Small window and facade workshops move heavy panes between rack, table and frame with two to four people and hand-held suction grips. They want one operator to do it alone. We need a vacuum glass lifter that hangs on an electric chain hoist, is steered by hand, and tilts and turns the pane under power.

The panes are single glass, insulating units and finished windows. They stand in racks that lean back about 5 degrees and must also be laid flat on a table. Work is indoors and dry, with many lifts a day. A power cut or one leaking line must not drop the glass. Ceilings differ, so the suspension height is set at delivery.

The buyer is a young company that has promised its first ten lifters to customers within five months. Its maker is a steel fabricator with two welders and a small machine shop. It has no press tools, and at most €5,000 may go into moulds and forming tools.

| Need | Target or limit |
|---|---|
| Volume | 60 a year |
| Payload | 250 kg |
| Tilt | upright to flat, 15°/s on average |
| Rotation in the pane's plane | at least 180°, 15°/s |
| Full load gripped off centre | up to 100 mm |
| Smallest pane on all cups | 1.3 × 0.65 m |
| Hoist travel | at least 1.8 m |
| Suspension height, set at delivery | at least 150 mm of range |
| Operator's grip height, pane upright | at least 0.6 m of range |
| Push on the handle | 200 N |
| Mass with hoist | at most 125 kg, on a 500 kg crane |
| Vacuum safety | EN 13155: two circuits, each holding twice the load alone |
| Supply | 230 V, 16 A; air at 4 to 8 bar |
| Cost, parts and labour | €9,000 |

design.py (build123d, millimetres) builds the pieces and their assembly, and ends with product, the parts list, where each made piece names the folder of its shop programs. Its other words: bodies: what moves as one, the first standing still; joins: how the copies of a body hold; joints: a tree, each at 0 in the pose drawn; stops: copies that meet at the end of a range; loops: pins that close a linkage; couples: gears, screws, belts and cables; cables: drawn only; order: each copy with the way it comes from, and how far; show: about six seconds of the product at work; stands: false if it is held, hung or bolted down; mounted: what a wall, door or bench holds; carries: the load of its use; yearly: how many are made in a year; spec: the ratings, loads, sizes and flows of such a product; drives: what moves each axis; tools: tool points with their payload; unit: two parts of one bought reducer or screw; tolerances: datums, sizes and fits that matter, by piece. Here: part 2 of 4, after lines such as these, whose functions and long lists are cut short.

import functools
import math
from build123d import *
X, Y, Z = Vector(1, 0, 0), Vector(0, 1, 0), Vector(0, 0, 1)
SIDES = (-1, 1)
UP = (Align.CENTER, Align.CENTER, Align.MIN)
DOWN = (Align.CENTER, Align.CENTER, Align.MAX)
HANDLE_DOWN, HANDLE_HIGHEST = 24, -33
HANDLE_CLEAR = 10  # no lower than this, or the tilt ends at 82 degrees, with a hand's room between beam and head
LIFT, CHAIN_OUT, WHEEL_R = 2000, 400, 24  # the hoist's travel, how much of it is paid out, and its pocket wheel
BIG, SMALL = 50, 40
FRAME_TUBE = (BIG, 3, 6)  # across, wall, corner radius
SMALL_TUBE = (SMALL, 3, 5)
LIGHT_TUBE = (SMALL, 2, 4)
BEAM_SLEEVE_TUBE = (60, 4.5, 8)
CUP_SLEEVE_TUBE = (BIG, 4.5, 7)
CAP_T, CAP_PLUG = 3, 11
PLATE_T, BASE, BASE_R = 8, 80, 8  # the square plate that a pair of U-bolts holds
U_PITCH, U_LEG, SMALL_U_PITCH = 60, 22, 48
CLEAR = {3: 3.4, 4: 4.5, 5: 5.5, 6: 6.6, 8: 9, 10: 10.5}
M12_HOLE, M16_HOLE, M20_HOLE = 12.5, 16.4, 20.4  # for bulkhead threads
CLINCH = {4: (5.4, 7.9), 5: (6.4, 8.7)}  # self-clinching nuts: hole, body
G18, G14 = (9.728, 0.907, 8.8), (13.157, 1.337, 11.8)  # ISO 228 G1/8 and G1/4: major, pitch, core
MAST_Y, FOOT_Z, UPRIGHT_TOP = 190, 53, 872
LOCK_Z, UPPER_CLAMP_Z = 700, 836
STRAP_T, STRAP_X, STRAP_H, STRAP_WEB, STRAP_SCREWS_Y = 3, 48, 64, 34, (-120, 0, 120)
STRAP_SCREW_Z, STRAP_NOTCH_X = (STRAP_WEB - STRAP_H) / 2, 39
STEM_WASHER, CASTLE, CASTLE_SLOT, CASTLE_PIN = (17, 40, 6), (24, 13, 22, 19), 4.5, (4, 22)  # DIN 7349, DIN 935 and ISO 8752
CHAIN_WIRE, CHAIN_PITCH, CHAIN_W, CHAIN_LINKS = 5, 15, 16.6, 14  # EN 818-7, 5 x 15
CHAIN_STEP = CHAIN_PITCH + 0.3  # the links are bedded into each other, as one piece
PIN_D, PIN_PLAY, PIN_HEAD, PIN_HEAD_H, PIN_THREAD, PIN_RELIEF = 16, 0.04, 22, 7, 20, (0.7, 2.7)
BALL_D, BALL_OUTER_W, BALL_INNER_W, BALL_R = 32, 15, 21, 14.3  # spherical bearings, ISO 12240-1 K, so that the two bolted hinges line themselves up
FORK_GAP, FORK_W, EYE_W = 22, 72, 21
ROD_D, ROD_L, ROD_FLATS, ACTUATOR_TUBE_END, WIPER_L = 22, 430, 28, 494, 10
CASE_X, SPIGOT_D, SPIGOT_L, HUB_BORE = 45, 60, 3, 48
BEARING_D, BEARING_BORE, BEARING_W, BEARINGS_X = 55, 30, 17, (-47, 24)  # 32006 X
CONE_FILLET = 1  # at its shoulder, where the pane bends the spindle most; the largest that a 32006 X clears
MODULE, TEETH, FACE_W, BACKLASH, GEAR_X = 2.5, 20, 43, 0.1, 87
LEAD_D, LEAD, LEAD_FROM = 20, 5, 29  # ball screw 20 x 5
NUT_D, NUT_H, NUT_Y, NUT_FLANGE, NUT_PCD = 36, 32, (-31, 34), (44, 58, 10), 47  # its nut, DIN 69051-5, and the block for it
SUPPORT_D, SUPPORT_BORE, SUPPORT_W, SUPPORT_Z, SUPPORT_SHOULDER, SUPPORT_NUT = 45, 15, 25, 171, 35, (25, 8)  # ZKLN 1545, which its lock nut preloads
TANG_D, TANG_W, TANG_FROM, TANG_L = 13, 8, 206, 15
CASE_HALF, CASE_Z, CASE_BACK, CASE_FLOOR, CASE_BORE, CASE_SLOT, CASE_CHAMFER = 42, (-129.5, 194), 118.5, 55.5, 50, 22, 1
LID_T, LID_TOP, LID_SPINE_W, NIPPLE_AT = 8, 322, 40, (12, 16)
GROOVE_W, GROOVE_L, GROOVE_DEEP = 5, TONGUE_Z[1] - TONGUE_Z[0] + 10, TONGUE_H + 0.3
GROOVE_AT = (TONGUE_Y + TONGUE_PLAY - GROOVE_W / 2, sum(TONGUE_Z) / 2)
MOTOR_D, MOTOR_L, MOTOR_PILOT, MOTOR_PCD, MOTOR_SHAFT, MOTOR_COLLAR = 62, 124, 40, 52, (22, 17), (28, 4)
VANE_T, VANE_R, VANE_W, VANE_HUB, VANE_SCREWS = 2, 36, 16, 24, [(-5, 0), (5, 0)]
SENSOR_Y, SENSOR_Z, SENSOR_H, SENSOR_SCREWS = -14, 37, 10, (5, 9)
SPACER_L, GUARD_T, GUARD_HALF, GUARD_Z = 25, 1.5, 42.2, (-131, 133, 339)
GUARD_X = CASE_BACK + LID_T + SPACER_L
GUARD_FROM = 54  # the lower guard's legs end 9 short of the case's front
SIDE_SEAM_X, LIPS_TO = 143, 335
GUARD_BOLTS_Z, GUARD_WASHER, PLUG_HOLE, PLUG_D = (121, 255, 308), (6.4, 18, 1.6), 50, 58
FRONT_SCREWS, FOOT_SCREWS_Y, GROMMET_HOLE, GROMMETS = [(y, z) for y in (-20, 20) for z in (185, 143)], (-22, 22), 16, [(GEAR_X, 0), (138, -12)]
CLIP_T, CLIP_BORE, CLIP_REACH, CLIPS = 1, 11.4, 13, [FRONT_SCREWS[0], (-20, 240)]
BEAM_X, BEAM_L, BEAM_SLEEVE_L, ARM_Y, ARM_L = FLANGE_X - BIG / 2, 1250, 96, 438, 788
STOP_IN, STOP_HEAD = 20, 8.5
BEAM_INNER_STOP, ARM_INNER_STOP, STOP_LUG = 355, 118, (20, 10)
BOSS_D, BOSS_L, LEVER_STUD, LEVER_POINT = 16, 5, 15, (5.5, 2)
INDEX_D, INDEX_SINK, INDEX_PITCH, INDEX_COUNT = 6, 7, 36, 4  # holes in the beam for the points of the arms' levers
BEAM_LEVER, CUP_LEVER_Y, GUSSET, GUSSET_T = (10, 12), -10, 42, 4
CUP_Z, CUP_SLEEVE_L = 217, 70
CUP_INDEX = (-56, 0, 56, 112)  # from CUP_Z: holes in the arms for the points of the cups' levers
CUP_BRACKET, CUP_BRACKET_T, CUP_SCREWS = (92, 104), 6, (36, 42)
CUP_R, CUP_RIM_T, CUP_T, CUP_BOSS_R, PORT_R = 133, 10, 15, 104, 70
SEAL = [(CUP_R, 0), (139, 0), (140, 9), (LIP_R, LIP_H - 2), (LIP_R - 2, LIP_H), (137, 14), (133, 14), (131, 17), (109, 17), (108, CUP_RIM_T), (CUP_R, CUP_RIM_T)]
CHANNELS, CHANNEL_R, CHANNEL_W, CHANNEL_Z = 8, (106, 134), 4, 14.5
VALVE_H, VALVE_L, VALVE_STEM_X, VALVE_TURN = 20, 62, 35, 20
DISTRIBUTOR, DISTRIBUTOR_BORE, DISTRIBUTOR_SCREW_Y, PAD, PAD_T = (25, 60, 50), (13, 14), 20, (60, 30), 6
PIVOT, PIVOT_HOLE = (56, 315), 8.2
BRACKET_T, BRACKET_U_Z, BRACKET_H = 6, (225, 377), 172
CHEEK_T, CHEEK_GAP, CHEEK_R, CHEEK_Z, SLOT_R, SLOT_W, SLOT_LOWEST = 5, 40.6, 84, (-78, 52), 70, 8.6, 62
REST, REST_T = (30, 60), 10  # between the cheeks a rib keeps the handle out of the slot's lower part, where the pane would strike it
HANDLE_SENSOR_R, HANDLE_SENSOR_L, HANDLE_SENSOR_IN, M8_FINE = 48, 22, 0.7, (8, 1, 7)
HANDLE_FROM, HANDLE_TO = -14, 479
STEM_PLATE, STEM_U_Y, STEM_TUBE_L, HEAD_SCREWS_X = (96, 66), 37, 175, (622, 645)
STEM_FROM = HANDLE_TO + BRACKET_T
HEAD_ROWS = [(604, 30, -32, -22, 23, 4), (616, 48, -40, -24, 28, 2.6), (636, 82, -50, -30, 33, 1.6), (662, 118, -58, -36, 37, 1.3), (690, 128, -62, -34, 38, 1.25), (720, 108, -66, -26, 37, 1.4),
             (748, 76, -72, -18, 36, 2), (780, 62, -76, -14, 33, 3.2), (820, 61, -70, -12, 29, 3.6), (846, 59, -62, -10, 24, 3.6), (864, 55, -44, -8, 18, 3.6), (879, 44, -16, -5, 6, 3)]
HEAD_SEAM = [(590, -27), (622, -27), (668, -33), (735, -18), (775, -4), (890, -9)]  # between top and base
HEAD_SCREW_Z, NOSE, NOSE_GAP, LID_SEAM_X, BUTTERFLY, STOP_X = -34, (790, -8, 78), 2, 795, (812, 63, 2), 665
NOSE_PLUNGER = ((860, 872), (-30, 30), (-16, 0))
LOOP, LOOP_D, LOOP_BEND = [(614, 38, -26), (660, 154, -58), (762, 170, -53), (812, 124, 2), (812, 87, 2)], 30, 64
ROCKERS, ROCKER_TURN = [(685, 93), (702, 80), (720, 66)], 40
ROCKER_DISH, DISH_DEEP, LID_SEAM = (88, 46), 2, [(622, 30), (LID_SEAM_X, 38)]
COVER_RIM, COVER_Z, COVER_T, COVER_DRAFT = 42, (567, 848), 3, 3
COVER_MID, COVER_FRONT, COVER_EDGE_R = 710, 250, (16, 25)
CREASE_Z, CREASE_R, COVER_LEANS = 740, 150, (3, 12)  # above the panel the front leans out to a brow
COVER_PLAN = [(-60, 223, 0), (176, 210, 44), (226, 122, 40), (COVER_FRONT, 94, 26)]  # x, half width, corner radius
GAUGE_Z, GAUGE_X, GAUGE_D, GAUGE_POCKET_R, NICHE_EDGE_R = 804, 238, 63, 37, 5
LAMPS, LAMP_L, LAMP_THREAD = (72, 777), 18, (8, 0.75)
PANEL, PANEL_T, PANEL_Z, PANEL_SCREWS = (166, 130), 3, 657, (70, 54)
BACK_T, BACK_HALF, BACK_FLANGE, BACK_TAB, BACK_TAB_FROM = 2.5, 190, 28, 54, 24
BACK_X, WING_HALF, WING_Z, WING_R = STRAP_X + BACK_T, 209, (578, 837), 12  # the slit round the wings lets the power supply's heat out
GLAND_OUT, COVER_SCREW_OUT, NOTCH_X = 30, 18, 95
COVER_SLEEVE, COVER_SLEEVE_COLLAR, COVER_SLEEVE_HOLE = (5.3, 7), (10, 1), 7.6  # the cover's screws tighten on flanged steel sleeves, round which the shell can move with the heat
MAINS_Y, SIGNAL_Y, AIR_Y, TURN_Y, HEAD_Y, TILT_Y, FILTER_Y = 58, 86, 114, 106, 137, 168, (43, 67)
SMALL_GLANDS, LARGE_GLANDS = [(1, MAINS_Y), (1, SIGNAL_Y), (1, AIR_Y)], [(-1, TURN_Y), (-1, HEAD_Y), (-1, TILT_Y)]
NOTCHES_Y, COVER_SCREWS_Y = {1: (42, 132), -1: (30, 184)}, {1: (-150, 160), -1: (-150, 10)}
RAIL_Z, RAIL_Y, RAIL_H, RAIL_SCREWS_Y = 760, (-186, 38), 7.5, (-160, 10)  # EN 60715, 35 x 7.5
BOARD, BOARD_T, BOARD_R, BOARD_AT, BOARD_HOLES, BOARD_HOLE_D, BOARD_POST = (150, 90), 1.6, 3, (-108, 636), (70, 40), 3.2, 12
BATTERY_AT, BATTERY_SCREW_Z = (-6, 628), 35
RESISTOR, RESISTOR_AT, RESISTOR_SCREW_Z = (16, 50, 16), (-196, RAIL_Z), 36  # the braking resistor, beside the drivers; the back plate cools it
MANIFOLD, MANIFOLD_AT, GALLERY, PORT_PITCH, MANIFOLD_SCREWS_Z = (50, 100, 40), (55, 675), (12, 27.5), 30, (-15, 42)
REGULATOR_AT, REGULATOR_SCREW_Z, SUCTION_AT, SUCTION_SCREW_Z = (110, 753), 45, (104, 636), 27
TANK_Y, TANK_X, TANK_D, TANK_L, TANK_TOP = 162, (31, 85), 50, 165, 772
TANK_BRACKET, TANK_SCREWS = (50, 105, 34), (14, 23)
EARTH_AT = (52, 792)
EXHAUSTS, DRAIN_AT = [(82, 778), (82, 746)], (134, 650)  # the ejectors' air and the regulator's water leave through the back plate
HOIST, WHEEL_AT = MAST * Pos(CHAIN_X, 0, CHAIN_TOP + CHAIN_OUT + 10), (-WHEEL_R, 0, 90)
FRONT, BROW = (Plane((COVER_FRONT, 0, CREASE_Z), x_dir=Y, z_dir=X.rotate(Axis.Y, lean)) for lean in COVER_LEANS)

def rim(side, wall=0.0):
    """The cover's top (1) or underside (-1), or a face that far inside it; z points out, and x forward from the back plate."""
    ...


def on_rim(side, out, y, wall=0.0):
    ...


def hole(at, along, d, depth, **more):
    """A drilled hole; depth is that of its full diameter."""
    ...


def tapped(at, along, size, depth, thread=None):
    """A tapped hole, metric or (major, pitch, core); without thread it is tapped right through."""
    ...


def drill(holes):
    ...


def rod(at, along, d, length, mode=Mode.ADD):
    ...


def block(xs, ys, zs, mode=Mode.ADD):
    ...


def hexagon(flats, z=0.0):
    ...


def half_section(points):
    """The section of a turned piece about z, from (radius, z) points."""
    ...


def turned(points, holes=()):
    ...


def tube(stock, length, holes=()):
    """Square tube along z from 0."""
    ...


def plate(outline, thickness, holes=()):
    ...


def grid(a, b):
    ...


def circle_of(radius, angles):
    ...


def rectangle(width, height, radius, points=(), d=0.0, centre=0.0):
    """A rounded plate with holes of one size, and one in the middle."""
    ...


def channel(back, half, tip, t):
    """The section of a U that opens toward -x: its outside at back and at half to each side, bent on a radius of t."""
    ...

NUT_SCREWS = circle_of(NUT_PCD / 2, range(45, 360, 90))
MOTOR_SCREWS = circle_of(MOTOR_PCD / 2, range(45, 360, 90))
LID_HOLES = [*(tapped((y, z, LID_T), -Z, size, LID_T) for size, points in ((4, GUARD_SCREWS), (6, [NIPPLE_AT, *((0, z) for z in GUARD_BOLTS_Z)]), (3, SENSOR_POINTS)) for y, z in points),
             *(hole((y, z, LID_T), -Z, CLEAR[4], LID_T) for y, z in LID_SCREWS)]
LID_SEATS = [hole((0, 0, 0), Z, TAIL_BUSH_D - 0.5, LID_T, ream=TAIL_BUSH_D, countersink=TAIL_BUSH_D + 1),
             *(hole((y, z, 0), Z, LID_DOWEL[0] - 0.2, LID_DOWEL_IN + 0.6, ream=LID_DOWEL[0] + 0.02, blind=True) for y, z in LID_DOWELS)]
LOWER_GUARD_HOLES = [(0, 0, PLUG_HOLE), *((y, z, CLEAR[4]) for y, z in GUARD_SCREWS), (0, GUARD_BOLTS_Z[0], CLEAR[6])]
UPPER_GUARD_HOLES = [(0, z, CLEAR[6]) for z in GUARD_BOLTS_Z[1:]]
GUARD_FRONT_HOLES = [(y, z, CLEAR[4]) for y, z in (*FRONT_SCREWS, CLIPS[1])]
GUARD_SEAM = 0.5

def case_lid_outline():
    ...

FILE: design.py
def make_case_lid():
    with BuildPart() as part:
        extrude(case_lid_outline(), LID_T, dir=Z)
        with BuildSketch():
            with Locations(GROOVE_AT):
                SlotOverall(GROOVE_L, GROOVE_W, rotation=90)
        extrude(amount=GROOVE_DEEP, mode=Mode.SUBTRACT)
        drill(LID_SEATS + LID_HOLES)
    return part.part


def limit_vane_outline():
    with BuildSketch() as outline:
        Circle(VANE_HUB / 2)
        with Locations((VANE_R / 2, 0)):
            RectangleRounded(VANE_R, VANE_W, 2)
        with Locations(*VANE_SCREWS):
            Circle(CLEAR[4] / 2, mode=Mode.SUBTRACT)
    return outline.sketch


def make_limit_vane():
    return plate(limit_vane_outline(), VANE_T)


def guard(web, tip, bottom, top, holes):
    """A U round the drive: the outside of its web at x = web, the ends of its legs at x = tip."""
    side = math.copysign(1, web - tip)
    with BuildPart() as part:
        with BuildSketch(Plane.XY.offset(bottom)):
            add(channel(side * web, GUARD_HALF + GUARD_T, side * tip, GUARD_T), rotation=90 - 90 * side)
        extrude(amount=top - bottom)
        drill([hole((web, y, z), -X * side, d, GUARD_T) for y, z, d in holes])
    return part.part


LOWER_GUARD = (GUARD_X + GUARD_T, GUARD_FROM, GUARD_Z[0], GUARD_Z[1], LOWER_GUARD_HOLES)
GUARD_FRONT = (CASE_X - GUARD_T, SIDE_SEAM_X - GUARD_SEAM, GUARD_Z[1] + GUARD_SEAM, GUARD_Z[2], GUARD_FRONT_HOLES)


def make_lower_guard():
    return guard(*LOWER_GUARD)


def angle_section(corner, along, rise, t):
    """The section of an angle in the xz plane: from its outer corner, one leg runs along x and the other along z."""
    (x, z), r, s = corner, math.copysign(t, along), math.copysign(t, rise)
    with BuildSketch(Plane.XZ) as section:
        Polygon((x, z), (x + along, z), (x + along, z + s), (x + r, z + s), (x + r, z + rise), (x, z + rise), align=None)
        fillet(section.vertices().sort_by_distance((x, z, 0))[0], 2 * t)
        fillet(section.vertices().sort_by_distance((x + r, z + s, 0))[0], t)
    return section.sketch


def make_guard_front():
    """Closes the motor in front and at the sides."""
    return guard(*GUARD_FRONT)


def make_upper_guard():
    """Closes the motor behind and on top; its two lips meet the sides."""
    bottom = GUARD_Z[1] + GUARD_SEAM
    with BuildPart() as part:
        extrude(angle_section((GUARD_X + GUARD_T, GUARD_Z[2]), CASE_X - GUARD_X - GUARD_T + GUARD_SEAM, bottom - GUARD_Z[2], GUARD_T), GUARD_HALF - GUARD_T, both=True)
        add(guard(GUARD_X + GUARD_T, SIDE_SEAM_X, bottom, LIPS_TO, []))
        drill([*(hole((GUARD_X, y, z), X, d, GUARD_T) for y, z, d in UPPER_GUARD_HOLES), *(hole((x, y, GUARD_Z[2]), -Z, GROMMET_HOLE, GUARD_T) for x, y in GROMMETS)])
    return part.part


GUARD_FOOT_X = (CASE_X + GUARD_X - 0.5) / 2


def guard_foot_outline():
    return rectangle(2 * (GUARD_FOOT_X - CASE_X), 2 * CASE_HALF, 2, [(GEAR_X - GUARD_FOOT_X, y) for y in FOOT_SCREWS_Y], CLEAR[4])


def make_guard_foot():
    return plate(guard_foot_outline(), GUARD_T)


# ================================================================ beam, arms and cups
def stop_holes(stock, length):
    """For the end stops; their nuts go in through the tube's ends."""
    size, wall, _ = stock
    return [hole((size / 2, 0, z), -X, CLEAR[5], wall) for z in (STOP_IN, length - STOP_IN)]


BEAM_HOLES, ARM_HOLES = stop_holes(FRAME_TUBE, BEAM_L), stop_holes(SMALL_TUBE, ARM_L)
BEAM_HOLES += [hole((BIG / 2, s * BEAM_LEVER[1], BEAM_L / 2 + s * (ARM_Y - BEAM_LEVER[0] + k * INDEX_PITCH)), -X, INDEX_D, FRAME_TUBE[1], countersink=INDEX_SINK) for s in SIDES for k in range(INDEX_COUNT)]
ARM_HOLES += [hole((SMALL / 2, CUP_LEVER_Y, ARM_L / 2 + s * (CUP_Z + step)), -X, INDEX_D, SMALL_TUBE[1], countersink=INDEX_SINK) for s in SIDES for step in CUP_INDEX]
BOSS_HOLES = [tapped((0, 0, BOSS_L), -Z, 8, BOSS_L)]
PAD_HOLES = [tapped((s * DISTRIBUTOR_SCREW_Y, 0, PAD_T), -Z, 5, PAD_T) for s in SIDES]
BEAM_SLEEVE_HOLES = [tapped((BEAM_SLEEVE_TUBE[0] / 2, -BEAM_LEVER[1], BEAM_SLEEVE_L / 2 + BEAM_LEVER[0]), -X, 8, BEAM_SLEEVE_TUBE[1])]
CUP_SLEEVE_HOLES = [tapped((BIG / 2, CUP_LEVER_Y, CUP_SLEEVE_L / 2), -X, 8, CUP_SLEEVE_TUBE[1])]
CUP_PROFILE = [(0, 0), (CUP_R - 0.5, 0), (CUP_R, 0.5), (CUP_R, CUP_RIM_T), (CUP_BOSS_R + 2, CUP_RIM_T), (CUP_BOSS_R, CUP_T), (0, CUP_T)]
CUP_HOLES = [*(tapped((x, y, 0), Z, 6, 11.3, 9.7) for x, y in grid(*CUP_SCREWS)), *(tapped((s * PORT_R, 0, 0), Z, G14, CUP_T) for s in SIDES)]
DISTRIBUTOR_HOLES = [h for s in SIDES for h in (
    *(tapped((-DISTRIBUTOR_BORE[0], t * DISTRIBUTOR[1] / 2, s * DISTRIBUTOR_BORE[1]), -Y * t, G18, DISTRIBUTOR[1] / 2 + 1, 9) for t in SIDES),
    tapped((-DISTRIBUTOR[0], 0, s * DISTRIBUTOR_BORE[1]), X, G18, 11, 7), hole((0, s * DISTRIBUTOR_SCREW_Y, 0), -X, CLEAR[5], DISTRIBUTOR[0]))]


def make_beam():
    return tube(FRAME_TUBE, BEAM_L, BEAM_HOLES)


def make_beam_sleeve():
    return tube(BEAM_SLEEVE_TUBE, BEAM_SLEEVE_L, BEAM_SLEEVE_HOLES)


def make_lever_boss():
    """Tapped in one go with its sleeve's wall."""
    return turned([(0, 0), (BOSS_D / 2, 0), (BOSS_D / 2, BOSS_L), (0, BOSS_L)], BOSS_HOLES)


def stop_lug_outline():
    return rectangle(*STOP_LUG, 1)


def make_stop_lug():
    return plate(stop_lug_outline(), GUSSET_T)


def distributor_pad_outline():
    return rectangle(*PAD, 4)


def make_distributor_pad():
    return plate(distributor_pad_outline(), PAD_T, PAD_HOLES)


def make_arm():
    return tube(SMALL_TUBE, ARM_L, ARM_HOLES)


def gusset_outline():
    with BuildSketch() as outline:
        Polygon((8, 0), (GUSSET, 0), (GUSSET, 4), (4, GUSSET), (0, GUSSET), (0, 8), align=None)
    return outline.sketch


def make_gusset():
    return plate(gusset_outline(), GUSSET_T)


def make_cup_sleeve():
    return tube(CUP_SLEEVE_TUBE, CUP_SLEEVE_L, CUP_SLEEVE_HOLES)


def cup_bracket_outline():
    return rectangle(*CUP_BRACKET, BASE_R, grid(*CUP_SCREWS), CLEAR[6])


def make_cup_bracket():
    return plate(cup_bracket_outline(), CUP_BRACKET_T)


def make_cup_plate():
    return turned(CUP_PROFILE, CUP_HOLES)


def seal_channels():
    with BuildSketch(Plane.XY.offset(CHANNEL_Z)) as outline:
        with PolarLocations(sum(CHANNEL_R) / 2, CHANNELS):
            Rectangle(CHANNEL_R[1] - CHANNEL_R[0], CHANNEL_W)
    return outline.sketch


def make_cup_seal():
    """A 310 mm lip round a ring that bears on the glass; channels through the ring lead the vacuum out to the lip."""
    with BuildPart() as part:
        revolve(half_section(SEAL), Axis.Z)
        extrude(seal_channels(), CHANNEL_W, mode=Mode.SUBTRACT)
    return part.part


def make_distributor():
    """One gallery for each vacuum circuit."""
    with BuildPart() as part:
        Box(*DISTRIBUTOR, align=(Align.MAX, Align.CENTER, Align.CENTER))
        drill(DISTRIBUTOR_HOLES)
    return part.part


# ================================================================ handle
BRACKET_Z, SLOT_PAST = sum(BRACKET_U_Z) / 2, 3.5  # degrees that the coach bolt's square neck takes in the slot
HANDLE_HOLES = [hole((0, -SMALL / 2, z - HANDLE_FROM), Y, PIVOT_HOLE, SMALL) for z in (0, SLOT_R)]
CHEEK_HOLES = [hole((0, 0, CHEEK_T), -Z, PIVOT_HOLE, CHEEK_T)]
HANDLE_SENSOR_AT, = circle_of(HANDLE_SENSOR_R, [math.degrees(math.asin(SMALL / 2 / HANDLE_SENSOR_R)) - HANDLE_CLEAR])  # the handle's tube covers it from HANDLE_CLEAR upward
HANDLE_SENSOR_HOLES = [tapped((*HANDLE_SENSOR_AT, CHEEK_T), -Z, M8_FINE, CHEEK_T)]
STEM_HOLES = [hole((-SMALL / 2, 0, x - STEM_FROM), X, CLEAR[6], SMALL) for x in HEAD_SCREWS_X]


def bracket_base_outline():
    return rectangle(BASE, BRACKET_H, BASE_R, grid(U_PITCH / 2, BRACKET_U_Z[1] - BRACKET_Z), CLEAR[8])


def make_bracket_base():
    return plate(bracket_base_outline(), BRACKET_T)


def bracket_cheek_outline():
    foot = BIG / 2 + BRACKET_T - PIVOT[0]
    low, high = ((math.sqrt(CHEEK_R ** 2 - z * z), z) for z in CHEEK_Z)
    with BuildSketch() as outline:
        with BuildLine():
            Polyline(high, (foot, high[1]), (foot, low[1]), low)
            ThreePointArc(low, (CHEEK_R, 0), high)
        make_face()
        fillet(outline.vertices().sort_by(Axis.X)[-2:], 10)
        inner, outer = (circle_of(SLOT_R + s * SLOT_W / 2, (-SLOT_LOWEST - SLOT_PAST, 0, SLOT_PAST - HANDLE_HIGHEST)) for s in SIDES)
        with BuildLine():
            ThreePointArc(*inner)
            ThreePointArc(*outer)
            for k in (0, 2):
                Line(inner[k], outer[k])
        make_face(mode=Mode.SUBTRACT)
    return outline.sketch


def make_bracket_cheek():
    return plate(bracket_cheek_outline(), CHEEK_T, CHEEK_HOLES)


def make_sensor_cheek():
    return plate(bracket_cheek_outline(), CHEEK_T, CHEEK_HOLES + HANDLE_SENSOR_HOLES)


def handle_stop_outline():
    """From the handle's pivot; the tube lies on its sloping edge."""
    foot = BIG / 2 + BRACKET_T - PIVOT[0]
    near, far, under = (Vector(x, z - SMALL / 2).rotate(Axis.Z, -HANDLE_DOWN) for x, z in ((REST[0], 0), (REST[1], 0), (REST[1], -10)))
    with BuildSketch() as outline:
        Polygon((foot, near.Y), (foot, CHEEK_Z[0] + 6), under, far, near, align=None)
    return outline.sketch


def make_handle_stop():
    return plate(handle_stop_outline(), REST_T)


def make_handle_tube():
    return tube(LIGHT_TUBE, HANDLE_TO - HANDLE_FROM, HANDLE_HOLES)


def make_yoke_tube():
    return tube(LIGHT_TUBE, 2 * MAST_Y - SMALL)


def stem_plate_outline():
    return rectangle(*STEM_PLATE, BASE_R, grid(STEM_U_Y, SMALL_U_PITCH / 2), CLEAR[6])


def make_stem_plate():
    return plate(stem_plate_outline(), BRACKET_T)


def make_stem():
    return tube(LIGHT_TUBE, STEM_TUBE_L, STEM_HOLES)


# ================================================================ control unit
def on_front(y, z, out=0.0):
    return (BROW if z > CREASE_Z else FRONT).location * Pos(y, z - CREASE_Z, out)


def square_to(place, d, depth):
    return hole(place.position, -Plane(place).z_dir, d, depth)


PANEL_POINTS = [(y, PANEL_Z + z) for y, z in grid(*PANEL_SCREWS)]
LAMP_POINTS = [(s * LAMPS[0], LAMPS[1]) for s in SIDES]
COVER_SCREWS = [(side, y) for side in SIDES for y in COVER_SCREWS_Y[side]]
COVER_HOLES = [hole((GAUGE_X, 0, GAUGE_Z), -X, M12_HOLE, COVER_T + 2), *(square_to(on_front(*p), CLEAR[4], COVER_T + 2) for p in PANEL_POINTS), *(square_to(on_front(*p), 8.2, COVER_T + 2) for p in LAMP_POINTS),
               *(square_to(on_rim(side, COVER_SCREW_OUT, y), COVER_SLEEVE_HOLE, COVER_T + 2) for side, y in COVER_SCREWS)]
BOARD_POINTS = [(BOARD_AT[0] + y, BOARD_AT[1] + z) for y, z in grid(*BOARD_HOLES)]
STRAP_POINTS = [(y, z + STRAP_SCREW_Z) for z in (LOCK_Z, UPPER_CLAMP_Z) for y in STRAP_SCREWS_Y]
RAIL_POINTS = [(y, RAIL_Z) for y in RAIL_SCREWS_Y]
MANIFOLD_POINTS = [(MANIFOLD_AT[0], MANIFOLD_AT[1] + z) for z in MANIFOLD_SCREWS_Z]
TANK_POINTS = [(TANK_Y + s * TANK_SCREWS[0], TANK_TOP + TANK_SCREWS[1]) for s in SIDES]
LUG_POINTS = [(y, z + s * reach) for (y, z), reach in ((BATTERY_AT, BATTERY_SCREW_Z), (REGULATOR_AT, REGULATOR_SCREW_Z), (SUCTION_AT, SUCTION_SCREW_Z), (RESISTOR_AT, RESISTOR_SCREW_Z)) for s in SIDES]
FLANGE_GAP = COVER_T + 0.05
WALL_NUTS = {5: [*RAIL_POINTS, *MANIFOLD_POINTS, *TANK_POINTS, EARTH_AT], 4: LUG_POINTS}
BACK_HOLES = [*(hole((BACK_X, y, z), -X, CLINCH[size][0], BACK_T) for size, points in ((5, STRAP_POINTS), *WALL_NUTS.items()) for y, z in points),
              *(hole((BACK_X, y, z), -X, 4.2, BACK_T) for y, z in BOARD_POINTS), *(hole((BACK_X, y, z), -X, M12_HOLE, BACK_T) for y, z in (*EXHAUSTS, DRAIN_AT)),
              *(square_to(on_rim(side, COVER_SCREW_OUT, y, FLANGE_GAP), CLINCH[5][0], BACK_T) for side, y in COVER_SCREWS)]
GLAND_HOLES = [*((*at, M16_HOLE) for at in SMALL_GLANDS), *((*at, M20_HOLE) for at in LARGE_GLANDS), *((-1, y, M12_HOLE) for y in FILTER_Y)]
GALLERIES = [s * GALLERY[0] for s in SIDES]
GAUGE_PORT_Z = 30
MANIFOLD_HOLES = [*(h for x in GALLERIES for h in (
    *(tapped((x, s * MANIFOLD[1] / 2, GALLERY[1]), -Y * s, G18, MANIFOLD[1] / 2 + 1, 9) for s in SIDES),
    *(tapped((x, k * PORT_PITCH, MANIFOLD[2]), -Z, G18, 11, 7.5) for k in (-1, 0, 1)))),
    tapped((MANIFOLD[0] / 2, GAUGE_PORT_Z, GALLERY[1]), -X, G18, 12, 8), *(hole((0, z, 0), Z, CLEAR[5], MANIFOLD[2]) for z in MANIFOLD_SCREWS_Z)]


@functools.cache
def cover_body(wall):
    """The cover's outside, or with wall its inside, carried on past the rim."""
    corners = [(x, s * y, r) for s in SIDES for x, y, r in COVER_PLAN[::-s]]
    with BuildSketch() as plan:
        Polygon(*[c[:2] for c in corners], align=None)
        for x, y, r in corners:
            if r:
                fillet(plan.vertices().sort_by_distance((x, y, 0))[0], r)
        if wall:
            offset(amount=-wall)
    middle = (FRONT.z_dir + BROW.z_dir).normalized()
    crease = FRONT.origin - middle * (wall / middle.dot(FRONT.z_dir))
    ends = crease - FRONT.y_dir * 200, crease + BROW.y_dir * 200
    with BuildPart() as part:
        with BuildLine():
            FilletPolyline(ends[0], crease, ends[1], radius=CREASE_R + wall)
        sweep(Pos(ends[0] + X * (wall - COVER_FRONT)) * plan.sketch, normal=Z)
        for side in SIDES:
            split(bisect_by=rim(side, wall), keep=Keep.BOTTOM)
        for side, radius in zip(SIDES, COVER_EDGE_R):
            face = part.faces().sort_by(Axis.Z)[-(side > 0)]
            fillet(face.edges().sort_by(Axis.X)[1:], radius - wall)
        for x, r in ((GAUGE_X - wall, GAUGE_POCKET_R + wall), (GAUGE_X + 40, GAUGE_POCKET_R + 4 + wall * 1.1)):  # the gauge's niche
            with BuildSketch(Plane.YZ.offset(x)):
                with Locations((0, GAUGE_Z + 40)):
                    SlotCenterToCenter(80, 2 * r, rotation=90)
        loft(mode=Mode.SUBTRACT)
        niche = [face for face in part.faces() if all(abs(v.Y) < GAUGE_POCKET_R + 8 for v in face.vertices())]
        fillet([edge for face in niche for edge in face.edges() if sum(edge in other.edges() for other in niche) == 1], NICHE_EDGE_R - wall)
    return part.part


def make_cover():
    outside, inside = cover_body(0), cover_body(COVER_T)
    with BuildPart() as part:
        add(outside)
        add(inside, mode=Mode.SUBTRACT)
        split(bisect_by=Plane.YZ.offset(COVER_RIM))
        for side in SIDES:  # notches for the glands
            block((COVER_RIM, NOTCH_X), NOTCHES_Y[side], (COVER_Z[side > 0] - 12, COVER_Z[side > 0] + 12), Mode.SUBTRACT)
        drill(COVER_HOLES)
    return part.part


def panel_outline():
    return rectangle(*PANEL, 14, grid(*PANEL_SCREWS), CLEAR[4])


def make_panel():
    return plate(panel_outline(), PANEL_T)


def wings_outline():
    with BuildSketch() as outline:
        with Locations((0, sum(WING_Z) / 2)):
            RectangleRounded(2 * WING_HALF, WING_Z[1] - WING_Z[0], WING_R)
    return outline.sketch


def make_back_plate():
    """Its flanges lie against the cover's draft."""
    outer, inner = ([rim(side, FLANGE_GAP + t) for side in SIDES] for t in (0, BACK_T))
    flat = lambda p: (p.X, p.Z)
    outer_corners = [flat(f.origin) for f in outer]
    inner_corners = [flat(f.origin + f.x_dir * (BACK_T / f.x_dir.X)) for f in inner]
    tips = [[flat(f.origin + f.x_dir * BACK_TAB - f.z_dir * t) for f in outer] for t in (0, BACK_T)]
    with BuildPart() as part:
        with BuildSketch(Plane.XZ) as section:
            Polygon(tips[0][0], tips[1][0], *inner_corners, tips[1][1], tips[0][1], *outer_corners[::-1], align=None)
            for points, radius in ((outer_corners, 2 * BACK_T), (inner_corners, BACK_T)):
                for p in points:
                    fillet(section.vertices().sort_by_distance((*p, 0))[0], radius)
        extrude(amount=BACK_HALF, both=True)
        extrude(Plane.YZ.offset(STRAP_X) * wings_outline(), BACK_T, dir=X)
        for side, face in zip(SIDES, outer):
            with Locations(face):
                block((BACK_FLANGE, 2 * BACK_TAB), (-side * BACK_HALF, side * BACK_TAB_FROM), (-10, 10), Mode.SUBTRACT)
        drill([*BACK_HOLES, *(square_to(on_rim(side, GLAND_OUT, y, FLANGE_GAP), d, BACK_T) for side, y, d in GLAND_HOLES)])
    return part.part


def make_manifold():
    """A gallery for each circuit, with ports for its blow-off valve, vacuum switch and ejector."""
    with BuildPart() as part:
        Box(*MANIFOLD, align=UP)
        drill(MANIFOLD_HOLES)
    return part.part


def make_tank_bracket():
    width, reach, height = TANK_BRACKET
    with BuildPart() as part:
        extrude(angle_section((0, 0), reach, height, BACK_T), width / 2, both=True)
        drill([*(hole((x, 0, 0), Z, M16_HOLE, BACK_T) for x in TANK_X), *(hole((0, s * TANK_SCREWS[0], TANK_SCREWS[1]), X, CLEAR[5], BACK_T) for s in SIDES)])
    return part.part


def make_control_board():
    return plate(rectangle(*BOARD, BOARD_R, grid(*BOARD_HOLES), BOARD_HOLE_D), BOARD_T)


# ================================================================ standard parts
HEX = {4: (7, 2.8), 6: (10, 4), 8: (13, 5.3), 10: (16, 6.4)}
LOCK_NUT = {4: (7, 3.2, 5), 5: (8, 4.7, 6.2), 6: (10, 5.2, 7), 8: (13, 6.8, 9.2), 10: (16, 8.4, 11.4), 12: (18, 10.8, 14.4)}
SOCKET_HEAD = {3: (5.5, 2.5), 4: (7, 3), 5: (8.5, 4), 6: (10, 5), 8: (13, 6)}
BUTTON_HEAD = {4: (7.6, 2.2, 2.5), 5: (9.5, 2.75, 3), 6: (10.5, 3.3, 4), 8: (14, 4.4, 5)}


def shank(d, length):
    return [(0, -length), (0.42 * d, -length), (d / 2, 0.08 * d - length)]


@functools.cache
def screw(standard, d, length):
    with BuildPart() as part:
        if standard == "ISO4017":
            revolve(half_section([*shank(d, length), (d / 2, 0), (0, 0)]), Axis.Z)
            extrude(hexagon(HEX[d][0]), HEX[d][1])
            return part.part
        if standard == "ISO4762":
            (across, key), top = SOCKET_HEAD[d], d
            head = [(d / 2, 0), (across / 2, 0), (across / 2, 0.9 * d), (0.45 * across, d)]
        elif standard == "ISO7380":
            across, top, key = BUTTON_HEAD[d]
            head = [(d / 2, 0), (across / 2, 0), (across / 2, 0.15 * top), (0.44 * across, 0.45 * top), (0.34 * across, 0.77 * top), (0.21 * across, top)]
        else:  # ISO10642
            top, key = 0, 5 * d / 8
            head = [(d / 2, -0.62 * d), (1.12 * d, 0)]
        revolve(half_section([*shank(d, length), *head, (0, top)]), Axis.Z)
        extrude(hexagon(key, top), -0.45 * d, mode=Mode.SUBTRACT)
    return part.part


@functools.cache
def lock_nut(d):
    flats, height, top = LOCK_NUT[d]
    with BuildPart() as part:
        extrude(hexagon(flats), height)
        revolve(half_section([(0, height), (0.47 * flats, height), (0.4 * flats, top), (0, top)]), Axis.Z)
        rod((0, 0, 0), Z, d, top, Mode.SUBTRACT)
    return part.part


@functools.cache
def flat_nut(d, flats, height):
    return plate(hexagon(flats), height, [hole((0, 0, 0), Z, d, height)])


def make_castle_nut():
    flats, height, crown, top = CASTLE
    with BuildPart() as part:
        extrude(hexagon(flats), height)
        rod((0, 0, 0), Z, crown, top)
        rod((0, 0, 0), Z, 16, top, Mode.SUBTRACT)
        with PolarLocations(0, 3):
            with Locations((0, 0, height)):
                Box(CASTLE_SLOT, flats, top, align=UP, mode=Mode.SUBTRACT)
    return part.part


def ball_ring(outer):
    """The outer or the inner ring of a spherical bearing, about its middle."""
    with BuildPart() as part:
        if outer:
            Cylinder(BALL_D / 2, BALL_OUTER_W)
            Sphere(BALL_R + 0.02, mode=Mode.SUBTRACT)
        else:
            Cylinder(BALL_D / 2, BALL_INNER_W)
            Sphere(BALL_R, mode=Mode.INTERSECT)
            Cylinder(PIN_D / 2, BALL_INNER_W, mode=Mode.SUBTRACT)
    return part.part


@functools.cache
def ring(bore, outside, height):
    return turned([(bore / 2, 0), (outside / 2, 0), (outside / 2, height), (bore / 2, height)])


def u_bolt(d, pitch, stock):
    """Round a square tube whose face is at z = 0; the legs point along +z."""
    size, _, radius = stock
    with BuildPart() as part:
        with BuildLine(Plane.XZ):
            FilletPolyline((-pitch / 2, U_LEG), (-pitch / 2, -size - d / 2), (pitch / 2, -size - d / 2), (pitch / 2, U_LEG), radius=radius + d / 2)
        with BuildSketch(Plane((-pitch / 2, 0, U_LEG))):
            Circle(d / 2)
        sweep()
    return part.part

def tube_cap(stock):
    size, wall, radius = stock
    with BuildPart() as part:
        extrude(rectangle(size, size, radius), CAP_T)
        chamfer(part.edges().group_by(Axis.Z)[-1], 1)
        extrude(rectangle(size - 2 * wall + 0.04, size - 2 * wall + 0.04, radius - wall), -CAP_PLUG)
        extrude(rectangle(size - 2 * wall - 4, size - 2 * wall - 4, 1), -CAP_PLUG, mode=Mode.SUBTRACT)
    return part.part


def clamp_lever(stud=0):
    """Its handle points along +x. From the hub's face an M8 stud with a cupped dog point runs along -z; without one the hub is tapped, and has a captive washer."""
    r, nose = LEVER_POINT[0] / 2, LEVER_POINT[1] - stud
    root = [(0, 0.8 - stud), (r - 0.3, -stud), (r, 0.3 - stud), (r, nose), (4, nose + 4 - r), (4, 0), (7, 0)] if stud else [(0, 17), (4, 17), (4, 0), (9, 0), (9, 1.5), (7, 1.5)]
    with BuildPart() as part:
        revolve(half_section([*root, (7, 2), (9.5, 2), (9.5, 19), (7.5, 22), (0, 22)]), Axis.Z)
        for x, z, width, height in ((5, 14, 15, 12), (35, 19, 11, 8), (68, 25, 13, 8)):
            with BuildSketch(Plane.YZ.offset(x)):
                with Locations((0, z)):
                    RectangleRounded(width, height, 3)
        loft()
    return part.part


def coach_bolt(length):
    with BuildPart() as part:
        revolve(half_section([*shank(8, length), (4, 0), (10, 0), (9.4, 1.2), (7, 3), (3.5, 4.2), (0, 4.4)]), Axis.Z)
        Box(8, 8, 4.8, align=DOWN)
    return part.part


def dowel(d, length):
    return turned([(0, 0), (0.4 * d, 0), (d / 2, 0.1 * d), (d / 2, length - 0.1 * d), (0.4 * d, length), (0, length)])


@functools.cache
def clinch_nut(d):
    neck, body = CLINCH[d]
    return turned([(d / 2, -0.9), (neck / 2, -0.9), (neck / 2, 0), (body / 2, 0), (body / 2, 2), (d / 2, 2)])


def cable_tie(inside):
    with BuildPart() as part:
        with BuildSketch():
            add(inside)
            offset(amount=1.2)
            add(inside, mode=Mode.SUBTRACT)
        extrude(amount=2.4, both=True)
    return part.part


def make_handle_tie():
    """Round a handle tube and the two cables on its -y side."""
    with BuildSketch() as inside:
        Polygon((20, 20), (-20, 20), (-20, -20), (-5, -26), (5, -26), (20, -20), align=None)
        fillet(inside.vertices(), LIGHT_TUBE[2])
    return cable_tie(inside.sketch)


def make_hose_tie():
    with BuildSketch() as inside:
        SlotCenterToCenter(9, 8.2)
    return cable_tie(inside.sketch)


def make_cable_clip():
    """From its screw; the loop lies along +x."""
    r = CLIP_BORE / 2 + CLIP_T
    with BuildPart() as part:
        block((-5, CLIP_REACH), (-6, 6), (0, CLIP_T))
        rod((CLIP_REACH, -6, r), Y, 2 * r, 12)
        drill([hole((CLIP_REACH, -6, r), Y, CLIP_BORE, 12), hole((0, 0, 0), Z, CLEAR[4], CLIP_T)])
    return part.part


def spacer(d, flats, length, stud):
    with BuildPart() as part:
        extrude(hexagon(flats), length)
        rod((0, 0, 0), -Z, d, stud)
        rod((0, 0, length), -Z, d, min(2.2 * d + 1, length - 2), Mode.SUBTRACT)
    return part.part


def gland(d, flats, cap, height, bore):
    with BuildPart() as part:
        revolve(half_section([(0, -8), (d / 2, -8), (d / 2, 0), (0.475 * d, 0), (0.475 * d, 5.5), (cap / 2, 5.5), (cap / 2, height - 6), (0.475 * d, height), (0, height)]), Axis.Z)
        extrude(hexagon(flats), 3.5)
        rod((0, 0, -8), Z, bore, height + 8, Mode.SUBTRACT)
    return part.part


def push_in(thread, flats):
    """A straight push-in fitting for 8 x 6 hose."""
    with BuildPart() as part:
        rod((0, 0, 0), -Z, thread, 6)
        extrude(hexagon(flats), 7)
        rod((0, 0, 7), Z, flats - 1, 11)
        rod((0, 0, -6), Z, 6, 24, Mode.SUBTRACT)
    return part.part


def push_in_elbow(hose=8):
    """It swivels on its stud."""
    with BuildPart() as part:
        rod((0, 0, 0), -Z, G18[0], 6)
        extrude(hexagon(13), 5)
        rod((0, 0, 5), Z, 12, 15)
        rod((0, 0, 13), X, hose + 5, 20)
        drill([hole((0, 0, -6), Z, 6, 21), hole((0, 0, 13), X, 0.75 * hose, 20)])
    return part.part


def cup_valve():
    """A swivel elbow with a miniature ball valve along +x."""
    with BuildPart() as part:
        rod((0, 0, 0), -Z, G14[0], 9)
        extrude(hexagon(17), 6)
        rod((0, 0, 6), Z, 15, VALVE_H + 2)
        rod((0, 0, VALVE_H), X, 12, VALVE_L)
        block((22, 48), (-8, 8), (VALVE_H - 8, VALVE_H + 8))
        rod((VALVE_STEM_X, 0, VALVE_H + 8), Z, 5.04, 6)
        drill([hole((0, 0, -9), Z, 6, VALVE_H + 11), hole((0, 0, VALVE_H), X, 6, VALVE_L)])
    return part.part


def valve_handle():
    with BuildPart() as part:
        with BuildSketch(Plane.XY.offset(VALVE_H + 8)):
            with Locations((VALVE_STEM_X + 7, 0)):
                SlotOverall(32, 13)
        extrude(amount=9)
        fillet(part.edges().group_by(Axis.Z)[-1], 3)
        rod((VALVE_STEM_X, 0, VALVE_H + 8), Z, 5, 6.5, Mode.SUBTRACT)
    return part.part


def port_plug():
    with BuildPart() as part:
        rod((0, 0, 0), -Z, G14[0], 9)
        rod((0, 0, 0), Z, 19, 4)
        extrude(hexagon(6, 4), -6, mode=Mode.SUBTRACT)
    return part.part


def make_chain():
    """The end of the load chain, from the middle of its last link; each link is bedded a little into the next."""
    half = (CHAIN_W - CHAIN_WIRE) / 2
    straight = (CHAIN_PITCH + CHAIN_WIRE) / 2 - half
    with BuildPart() as link:
        with BuildLine(Plane.XZ):
            for s in SIDES:
                Line((s * half, -straight), (s * half, straight))
                ThreePointArc((half, s * straight), (0, s * (straight + half)), (-half, s * straight))
        with BuildSketch(Plane((half, 0, -straight), x_dir=(1, 1, 0))):
            Circle(CHAIN_WIRE / 2)
        sweep()
    with BuildPart() as part:
        with Locations(*(Pos(0, 0, k * CHAIN_STEP) * Rot(0, 0, 90 * k) for k in range(CHAIN_LINKS))):
            add(link.part)
    return part.part


def make_hoist():
    """From the chain's outlet: gear case, motor, converter box and suspension eye"""
    with BuildPart() as part:
        with BuildSketch(Plane.XZ):
            with Locations((-10, 80)):
                RectangleRounded(150, 160, 36)
        extrude(amount=110, dir=Y)
        with BuildSketch(Plane.XZ):
            with Locations((-10, 80)):
                RectangleRounded(160, 160, 40)
        extrude(amount=50, both=True)
        rod((-10, -50, 84), -Y, 116, 110)
        for k in range(7):
            rod((-10, -62 - 13 * k, 84), -Y, 132, 4)
        with BuildSketch(Plane.XZ):
            with Locations((0, 172)):
                Circle(30)
            with Locations((0, 178)):
                Circle(13, mode=Mode.SUBTRACT)
        extrude(amount=7, both=True)
        rod((WHEEL_AT[0], -15, WHEEL_AT[2]), Y, 60, 30, Mode.SUBTRACT)
        rod((WHEEL_AT[0], -35, WHEEL_AT[2]), Y, 20.05, 70, Mode.SUBTRACT)
        rod((0, 0, 0), Z, 20, WHEEL_AT[2], Mode.SUBTRACT)
    return part.part


def make_hoist_wheel():
    return turned([(0, -34.9), (10, -34.9), (10, -14), (WHEEL_R, -14), (WHEEL_R, -4), (15, -3), (15, 3), (WHEEL_R, 4), (WHEEL_R, 14), (10, 14), (10, 34.9), (0, 34.9)])


def make_actuator_housing():
    """From the rear eye, down -z: gear case, and the motor beside the tube."""
    with BuildPart() as part:
        with BuildSketch(Plane.XZ):
            Circle(17)
            with Locations((0, -25)):
                Rectangle(34, 50)
            Circle(PIN_D / 2, mode=Mode.SUBTRACT)
        extrude(amount=EYE_W / 2, both=True)
        with BuildSketch(Plane.XY.offset(-48)):
            with Locations((42, 0)):
                RectangleRounded(140, 68, 28)
        extrude(amount=-50)
        with BuildSketch(Plane.XY.offset(-70)):  # the seam of the gear cover, and its screws
            with Locations((42, 0)):
                RectangleRounded(150, 78, 28)
                RectangleRounded(138, 66, 27, mode=Mode.SUBTRACT)
        extrude(amount=-1, mode=Mode.SUBTRACT)
        with Locations(*((42 + x, y, -48) for x, y in grid(50, 22))):
            Cylinder(4, 3, align=UP)
            Cylinder(1.8, 3, align=UP, mode=Mode.SUBTRACT)
        with BuildSketch(Plane.XY.offset(-98)):
            with Locations((67, 0)):
                Rectangle(86, 66)
            fillet(vertices().group_by(Axis.X)[-1], 28)
            fillet(vertices().group_by(Axis.X)[0], 8)
        extrude(amount=-192)
        fillet(part.edges().group_by(Axis.Z)[0], 4)
        rod((48, 0, -290), -Z, 14, 12)
    return part.part


def make_actuator_tube():
    with BuildPart() as part:
        with BuildSketch(Plane.XY.offset(-98)):
            RectangleRounded(40, 40, 10)
        extrude(amount=-240)
        rod((0, 0, -338), -Z, 33, ACTUATOR_TUBE_END - 338)
        rod((26, 0, -338), -Z, 16, 92)  # holds the limit switches
        block((10, 26), (-4, 4), (-330, -430))
        rod((0, 0, -100), -Z, ROD_D + 0.06, ACTUATOR_TUBE_END, Mode.SUBTRACT)
    return part.part


def make_actuator_wiper():
    return ring(ROD_D + 0.06, 38, WIPER_L)


def make_actuator_rod():
    """From its eye, up +z."""
    with BuildPart() as part:
        rod((0, 0, 0), Z, ROD_D, ROD_L)
        for s in SIDES:
            block((-ROD_D, ROD_D), (s * EYE_W / 2, s * ROD_D), (0, ROD_FLATS), Mode.SUBTRACT)
        rod((0, -EYE_W / 2, 0), Y, 30, EYE_W)
        rod((0, -EYE_W / 2, 0), Y, PIN_D, EYE_W, Mode.SUBTRACT)
    return part.part


def make_gearmotor():
    r, depth = MOTOR_SHAFT[0] / 2 + 0.03, MOTOR_SHAFT[1] - 1.9
    with BuildPart() as part:
        revolve(half_section([(0, depth), (r, depth), (r, -2), (MOTOR_PILOT / 2 - 0.02, -2), (MOTOR_PILOT / 2 - 0.02, 0), (MOTOR_D / 2, 0), (MOTOR_D / 2, 54), (MOTOR_D / 2 - 2, 56), (MOTOR_D / 2 - 2, 60), (MOTOR_D / 2, 60),
                              (MOTOR_D / 2, MOTOR_L - 4), (MOTOR_D / 2 - 4, MOTOR_L), (0, MOTOR_L)]), Axis.Z)
        rod((0, 0, depth), -Z, MOTOR_COLLAR[0] + 0.2, MOTOR_COLLAR[1] + 0.15, Mode.SUBTRACT)
        drill([hole((x, y, 0), Z, 5, 10) for x, y in MOTOR_SCREWS])
    return part.part


def tang(play=0.0):
    """The ball screw's driven end: a round with two flats."""
    with BuildSketch() as section:
        Circle((TANG_D + play) / 2)
        Rectangle(2 * TANG_D, TANG_W + play, mode=Mode.INTERSECT)
    return section.sketch


def make_gearmotor_shaft():
    """Hollow, from the end of the pilot; its collar is the last planet carrier."""
    with BuildPart() as part:
        rod((0, 0, 0), Z, *MOTOR_SHAFT)
        rod((0, 0, MOTOR_SHAFT[1]), -Z, *MOTOR_COLLAR)
        extrude(tang(0.04), TANG_L, mode=Mode.SUBTRACT)
    return part.part


def make_ball_screw():
    """Bought with its end machined; the ball track is not drawn"""
    r, journal = LEAD_D / 2, SUPPORT_BORE / 2
    with BuildPart() as part:
        revolve(half_section([(0, LEAD_FROM), (r - 1, LEAD_FROM), (r, LEAD_FROM + 1), (r, SUPPORT_Z), (journal, SUPPORT_Z), (journal, TANG_FROM - 1), (journal - 1, TANG_FROM), (0, TANG_FROM)]), Axis.Z)
        extrude(Pos(0, 0, TANG_FROM) * tang(), TANG_L)
        chamfer(part.edges().group_by(Axis.Z)[-1], 0.8)
    return part.part


def make_ball_nut():
    """From the face under its flange."""
    flats, across, thickness = NUT_FLANGE
    with BuildPart() as part:
        with BuildSketch():
            Circle(across / 2)
            Rectangle(flats, 2 * across, mode=Mode.INTERSECT)
        extrude(amount=thickness)
        rod((0, 0, 0), -Z, NUT_D, NUT_H)
        drill([hole((0, 0, thickness), -Z, LEAD_D + 0.06, NUT_H + thickness), *(hole((x, y, 0), Z, CLEAR[6], thickness) for x, y in NUT_SCREWS)])
    return part.part


def make_grease_nipple():
    with BuildPart() as part:
        revolve(half_section([(0, -5), (3, -5), (3, 3), (2.2, 4), (2.2, 6), (3.2, 7.5), (2.2, 9.5), (0, 9.5)]), Axis.Z)
        extrude(hexagon(7), 3)
    return part.part


def make_bearing_cone():
    """The wide end at z = 0; rollers and cage are part of it"""
    return turned([(BEARING_BORE / 2, CONE_FILLET), (BEARING_BORE / 2 + CONE_FILLET, 0), (25, 0), (25, 4), (22.5, BEARING_W - 1), (BEARING_BORE / 2, BEARING_W - 1)])


def make_bearing_cup():
    return turned([(25.04, 4), (BEARING_D / 2, 4), (BEARING_D / 2, BEARING_W), (22.54, BEARING_W), (22.54, BEARING_W - 1)])


def make_lock_ring():
    with BuildPart() as part:
        revolve(half_section([(15, 0), (19, 0), (22.5, 2), (22.5, 9), (15, 9)]), Axis.Z)
        with PolarLocations(22.5, 4):
            Box(4, 5, 9, align=UP, mode=Mode.SUBTRACT)
    return part.part


def make_limit_sensor():
    return plate(rectangle(18, 30, 2, [(s * SENSOR_SCREWS[0], SENSOR_SCREWS[1]) for s in SIDES], 3.2), SENSOR_H)


def make_guard_plug():
    r, catch = PLUG_HOLE / 2 - 0.1, -GUARD_T - 0.1
    return turned([(0, 2), (r - 1.5, 1), (r - 1.5, -7), (r - 0.5, -7), (r + 0.6, catch), (r, catch), (r, 0), (PLUG_D / 2, 0), (PLUG_D / 2 - 2, 2.5), (14, 4), (0, 4.5)])


def make_grommet():
    r = GROMMET_HOLE / 2
    return turned([(3.5, 2), (r + 3, 2), (r + 3, 0), (r, 0), (r, -GUARD_T), (r + 1, -GUARD_T), (r - 1, -GUARD_T - 3), (3.5, -GUARD_T - 3)])


def make_rail():
    with BuildPart() as part:
        with BuildSketch(Plane.XZ):
            Polygon(*[(x, s * z) for s in SIDES for x, z in [(0, 13.5), (RAIL_H - 1, 13.5), (RAIL_H - 1, 17.5), (RAIL_H, 17.5), (RAIL_H, 12.5), (1, 12.5)][::-s]], align=None)
        extrude(amount=RAIL_Y[1] - RAIL_Y[0], dir=Y)
        drill([hole((0, y - RAIL_Y[0], 0), X, CLEAR[5], 1) for y in RAIL_SCREWS_Y])
    return part.part


def rail_device(width, height, depth, nose=0.0):
    """A housing on the rail's face, with its two catches; nose: how far its terminals are stepped back."""
    with BuildPart() as part:
        with BuildSketch(Plane.XZ):
            top = [(0, 17.55), (-1.05, 17.55), (-1.05, 16.9), (-3, 17.9), (-3, 19), (0, 19), (0, height / 2), (depth - nose, height / 2), (depth - nose, height / 2 - 18), (depth, height / 2 - 18)]
            Polygon(*[(x, s * z) for s in SIDES for x, z in top[::-s]], align=None)
        extrude(amount=width / 2, both=True)
    return part.part


def lugged(width, length, depth, reach):
    """A housing along y with a screw lug at each end."""
    extrude(rectangle(width, length, 3), depth)
    extrude(rectangle(14, 2 * reach + 12, 3, [(0, s * reach) for s in SIDES], CLEAR[4]), 3)


def make_earth_lug():
    with BuildPart() as part:
        with BuildSketch():
            Circle(5)
            Rectangle(4, 12, align=(Align.CENTER, Align.MIN))
            Circle(5.3 / 2, mode=Mode.SUBTRACT)
        extrude(amount=1)
        rod((0, 9, 2.6), Y, 4.6, 9)
    return part.part


def make_battery():
    with BuildPart() as part:
        lugged(32, 60, 62, BATTERY_SCREW_Z)
    return part.part


def make_braking_resistor():
    with BuildPart() as part:
        lugged(*RESISTOR, RESISTOR_SCREW_Z)
    return part.part


def make_regulator():
    with BuildPart() as part:
        lugged(36, 36, 44, REGULATOR_SCREW_Z)
        rod((0, 18, 24), Y, 28, 20)  # setting knob
        rod((0, -18, 24), -Y, 30, 21)  # bowl
        for x, y in grid(8, 9):
            rod((x, y, 44), Z, 13, 14)  # inlet and three outlets
    return part.part


def make_suction_valve():
    with BuildPart() as part:
        lugged(36, 44, 34, SUCTION_SCREW_Z)
        block((-11, 11), (-22, 0), (34, 66))  # coil
        for x in (-12, 0, 12):
            rod((x, 11, 34), Z, 11, 14)  # two outlets and the inlet
    return part.part


def screw_in(steps):
    """A round unit on a G1/8 stud: diameter and length of each step."""
    rod((0, 0, 0), -Z, G18[0], 6)
    extrude(hexagon(14), 6)
    z = 6
    for d, length in steps:
        rod((0, 0, z), Z, d, length)
        z += length


def make_ejector():
    with BuildPart() as part:
        screw_in([(15, 22), (20, 34), (12, 14)])  # check valve, nozzle, air inlet
        rod((0, 0, 45), Y, 12, 12)  # the exhaust's socket, on a collar that swivels; it clears its neighbours as the ejector is screwed in
    return part.part


def make_silencer():
    """It stands behind the back plate, with its hose's socket inside."""
    return turned([(0, 30), (7, 30), (8, 29), (8, 0), (6, 0), (6, -14), (3, -14), (3, 26), (0, 26)])


def make_cover_sleeve():
    """Its collar holds the shell and carries the screw's lock washer."""
    (bore, across), (collar, thick) = COVER_SLEEVE, COVER_SLEEVE_COLLAR
    return turned([(bore / 2, -FLANGE_GAP), (across / 2, -FLANGE_GAP), (across / 2, 0), (collar / 2, 0), (collar / 2, thick), (bore / 2, thick)])


def make_drain_union():
    return turned([(2, 12), (5, 12), (5, 4), (8, 4), (8, 0), (6, 0), (6, -12), (2, -12)])


def make_handle_sensor():
    """From its face."""
    return turned([(0, 0), (4, 0), (4, HANDLE_SENSOR_L - 3), (3, HANDLE_SENSOR_L), (0, HANDLE_SENSOR_L)])


def make_vacuum_switch():
    with BuildPart() as part:
        screw_in([(20, 38), (10, 12)])
    return part.part


def make_blow_off_valve():
    with BuildPart() as part:
        screw_in([(18, 18), (21, 30), (12, 14)])
    return part.part


def make_tank():
    r = TANK_D / 2
    return turned([(5.5, 22), (5.5, 10), (8, 10), (8, 0), (14, 0), (r - 3, -5), (r, -12), (r, 12 - TANK_L), (r - 3, 5 - TANK_L), (14, -TANK_L), (0, -TANK_L),
                   (0, 1.5 - TANK_L), (13.5, 1.5 - TANK_L), (r - 4, 6 - TANK_L), (r - 1.5, 12 - TANK_L), (r - 1.5, -12), (r - 4, -6), (13.5, -1.5), (3, -1.5), (3, 22)])


def make_filter():
    """Two vacuum filters in one head; it hangs by its two inlets, +z down."""
    half = (FILTER_Y[1] - FILTER_Y[0]) / 2
    with BuildPart() as part:
        with BuildSketch(Plane.XY.offset(28)):
            RectangleRounded(40, 54, 8)
        extrude(amount=60)
        chamfer(part.edges().group_by(Axis.Z)[-1], 3)
        for s in SIDES:
            rod((0, s * half, -10), Z, 12, 10)
            rod((0, s * half, 0), Z, 17, 28)
            rod((s * 9, -27, 62), -Y, 14, 22)
            rod((s * 9, -42, 62), Z, 13, 24)
    return part.part


def make_gauge():
    r = GAUGE_D / 2
    return turned([(0, -18), (6, -18), (6, 0), (r - 2, 0), (r - 2, 22), (r + 1, 23), (r + 1, 27), (r - 3, 29), (r - 3, 25), (1, 25), (1, 20), (0, 20)])


def make_gauge_dial():
    with BuildPart() as part:
        rod((0, 0, 25), Z, GAUGE_D - 6.1, 1)
        rod((0, 0, 25), Z, 3, 1, Mode.SUBTRACT)
        with PolarLocations(24, 11, -45, 297):
            with Locations((0, 0, 25.7)):
                Box(6, 1, 1, align=UP, mode=Mode.SUBTRACT)
    return part.part


def make_gauge_hand():
    with BuildPart() as part:
        with BuildSketch(Plane.XY.offset(26)):
            Polygon((-7, -2), (23, -0.5), (23, 0.5), (-7, 2), align=None)
            Circle(3.5)
        extrude(amount=1)
        rod((0, 0, 26), -Z, 2, 6)
    return part.part


def make_lamp():
    return turned([(0, -LAMP_L), (4, -LAMP_L), (4, 0), (5.5, 0), (5, 2), (3, 4), (0, 4.5)])


# ---------------------------------------------------------------- the tiller head, a unit from pallet trucks
def head_section(x, half, low, mid, high, fullness):
    def arch(rise, power):
        across = [math.cos(math.pi * k / 12) for k in range(13)]
        points = [Vector(x, half * u, mid + rise * (1 - min(abs(u), 1) ** power) ** (1 / power)) for u in across]
        return Edge.make_spline(points, parameters=list(range(13)))
    return Wire([arch(high - mid, fullness), arch(low - mid, max(fullness, 2.2))])


@functools.cache
def head_body():
    return Solid.make_loft([head_section(*row) for row in HEAD_ROWS])


@functools.cache
def on_head(x, y, turn=0.0):
    """A place on the head's top."""
    at, normal = max(head_body().find_intersection_points(Axis((x, y, 0), Z)), key=lambda found: found[0].Z)
    normal *= math.copysign(1, normal.Z)
    return Plane(at, x_dir=(X - normal * normal.X), z_dir=normal).location * Rot(0, 0, turn)


def rocker_places():
    return [on_head(x, s * y, s * ROCKER_TURN) for s in SIDES for x, y in ROCKERS]


def loop_points(side):
    return [Vector(x, side * y, z) for x, y, z in LOOP]


def before_nose(radius):
    """All that lies before the belly switch's seam."""
    x, z, _ = NOSE
    with BuildSketch(Plane.XZ) as outline:
        with Locations((x, z)):
            Circle(radius)
            Rectangle(300, 2 * radius, align=(Align.MAX, Align.CENTER))
    return outline.sketch


def head_shell(side):
    """The top (1) or the base (-1)."""
    with BuildPart() as part:
        add(head_body())
        extrude(before_nose(NOSE[2]), 200, both=True, mode=Mode.INTERSECT)
        with BuildSketch(Plane.XZ):
            Polygon(*HEAD_SEAM, (HEAD_SEAM[-1][0], -side * 100), (HEAD_SEAM[0][0], -side * 100), align=None)
        extrude(amount=200, both=True, mode=Mode.SUBTRACT)
        block((STEM_FROM, STEM_FROM + STEM_TUBE_L), (-SMALL / 2 - 0.1, SMALL / 2 + 0.1), (-SMALL / 2 - 0.1, SMALL / 2), Mode.SUBTRACT)
        block(*NOSE_PLUNGER, Mode.SUBTRACT)
        for s in SIDES:
            start, bend = loop_points(s)[:2]
            rod(start, bend - start, LOOP_D + 0.6, 130, Mode.SUBTRACT)
            rod((BUTTERFLY[0], s * BUTTERFLY[1], BUTTERFLY[2]), -Y * s, 16, 10, Mode.SUBTRACT)
        drill([hole((x, 0, 0), -Z, CLEAR[6], 60) for x in HEAD_SCREWS_X])
    return part.part


def head_relief():
    """What is sunk into the top: an oval dish round each row of rockers, and the two long seams of the lid."""
    (x, y), (to_x, to_y) = ROCKERS[1:]
    with BuildPart() as part:
        with BuildSketch(Plane.XY.offset(HEAD_SEAM[2][1])):
            with Locations(Pos(x, y) * Rot(0, 0, math.degrees(math.atan2(to_y - y, to_x - x)))):
                Ellipse(*(size / 2 for size in ROCKER_DISH))
            Polygon(*((x, y - 0.6) for x, y in LID_SEAM), *((x, y + 0.6) for x, y in LID_SEAM[::-1]), align=None)
            mirror(about=Plane.XZ)
        extrude(amount=2 * BIG)
        add(Pos(0, 0, -DISH_DEEP) * head_body(), mode=Mode.SUBTRACT)
    return part.part


def make_head_top():
    with BuildPart() as part:
        add(head_shell(1))
        add(head_relief(), mode=Mode.SUBTRACT)
        with Locations(*rocker_places()):
            Box(32, 15, 8, mode=Mode.SUBTRACT)
        with Locations(on_head(STOP_X, 0)):
            Cylinder(15, 6, mode=Mode.SUBTRACT)
            Cylinder(8, 12, align=DOWN, mode=Mode.SUBTRACT)  # 16 mm, IEC 60947-5-1
        block((LID_SEAM_X - 0.6, LID_SEAM_X + 0.6), (-BIG, BIG), (28, BIG), Mode.SUBTRACT)
        drill([hole((x, 0, SMALL / 2), Z, 6, 7.5) for x in HEAD_SCREWS_X])
    return part.part


def make_head_base():
    with BuildPart() as part:
        add(head_shell(-1))
        drill([hole((x, 0, HEAD_SCREW_Z), -Z, 11.5, 60) for x in HEAD_SCREWS_X])
    return part.part


def make_head_nose():
    with BuildPart() as part:
        add(head_body())
        extrude(before_nose(NOSE[2] + NOSE_GAP), 200, both=True, mode=Mode.SUBTRACT)
        block(*NOSE_PLUNGER)
    return part.part
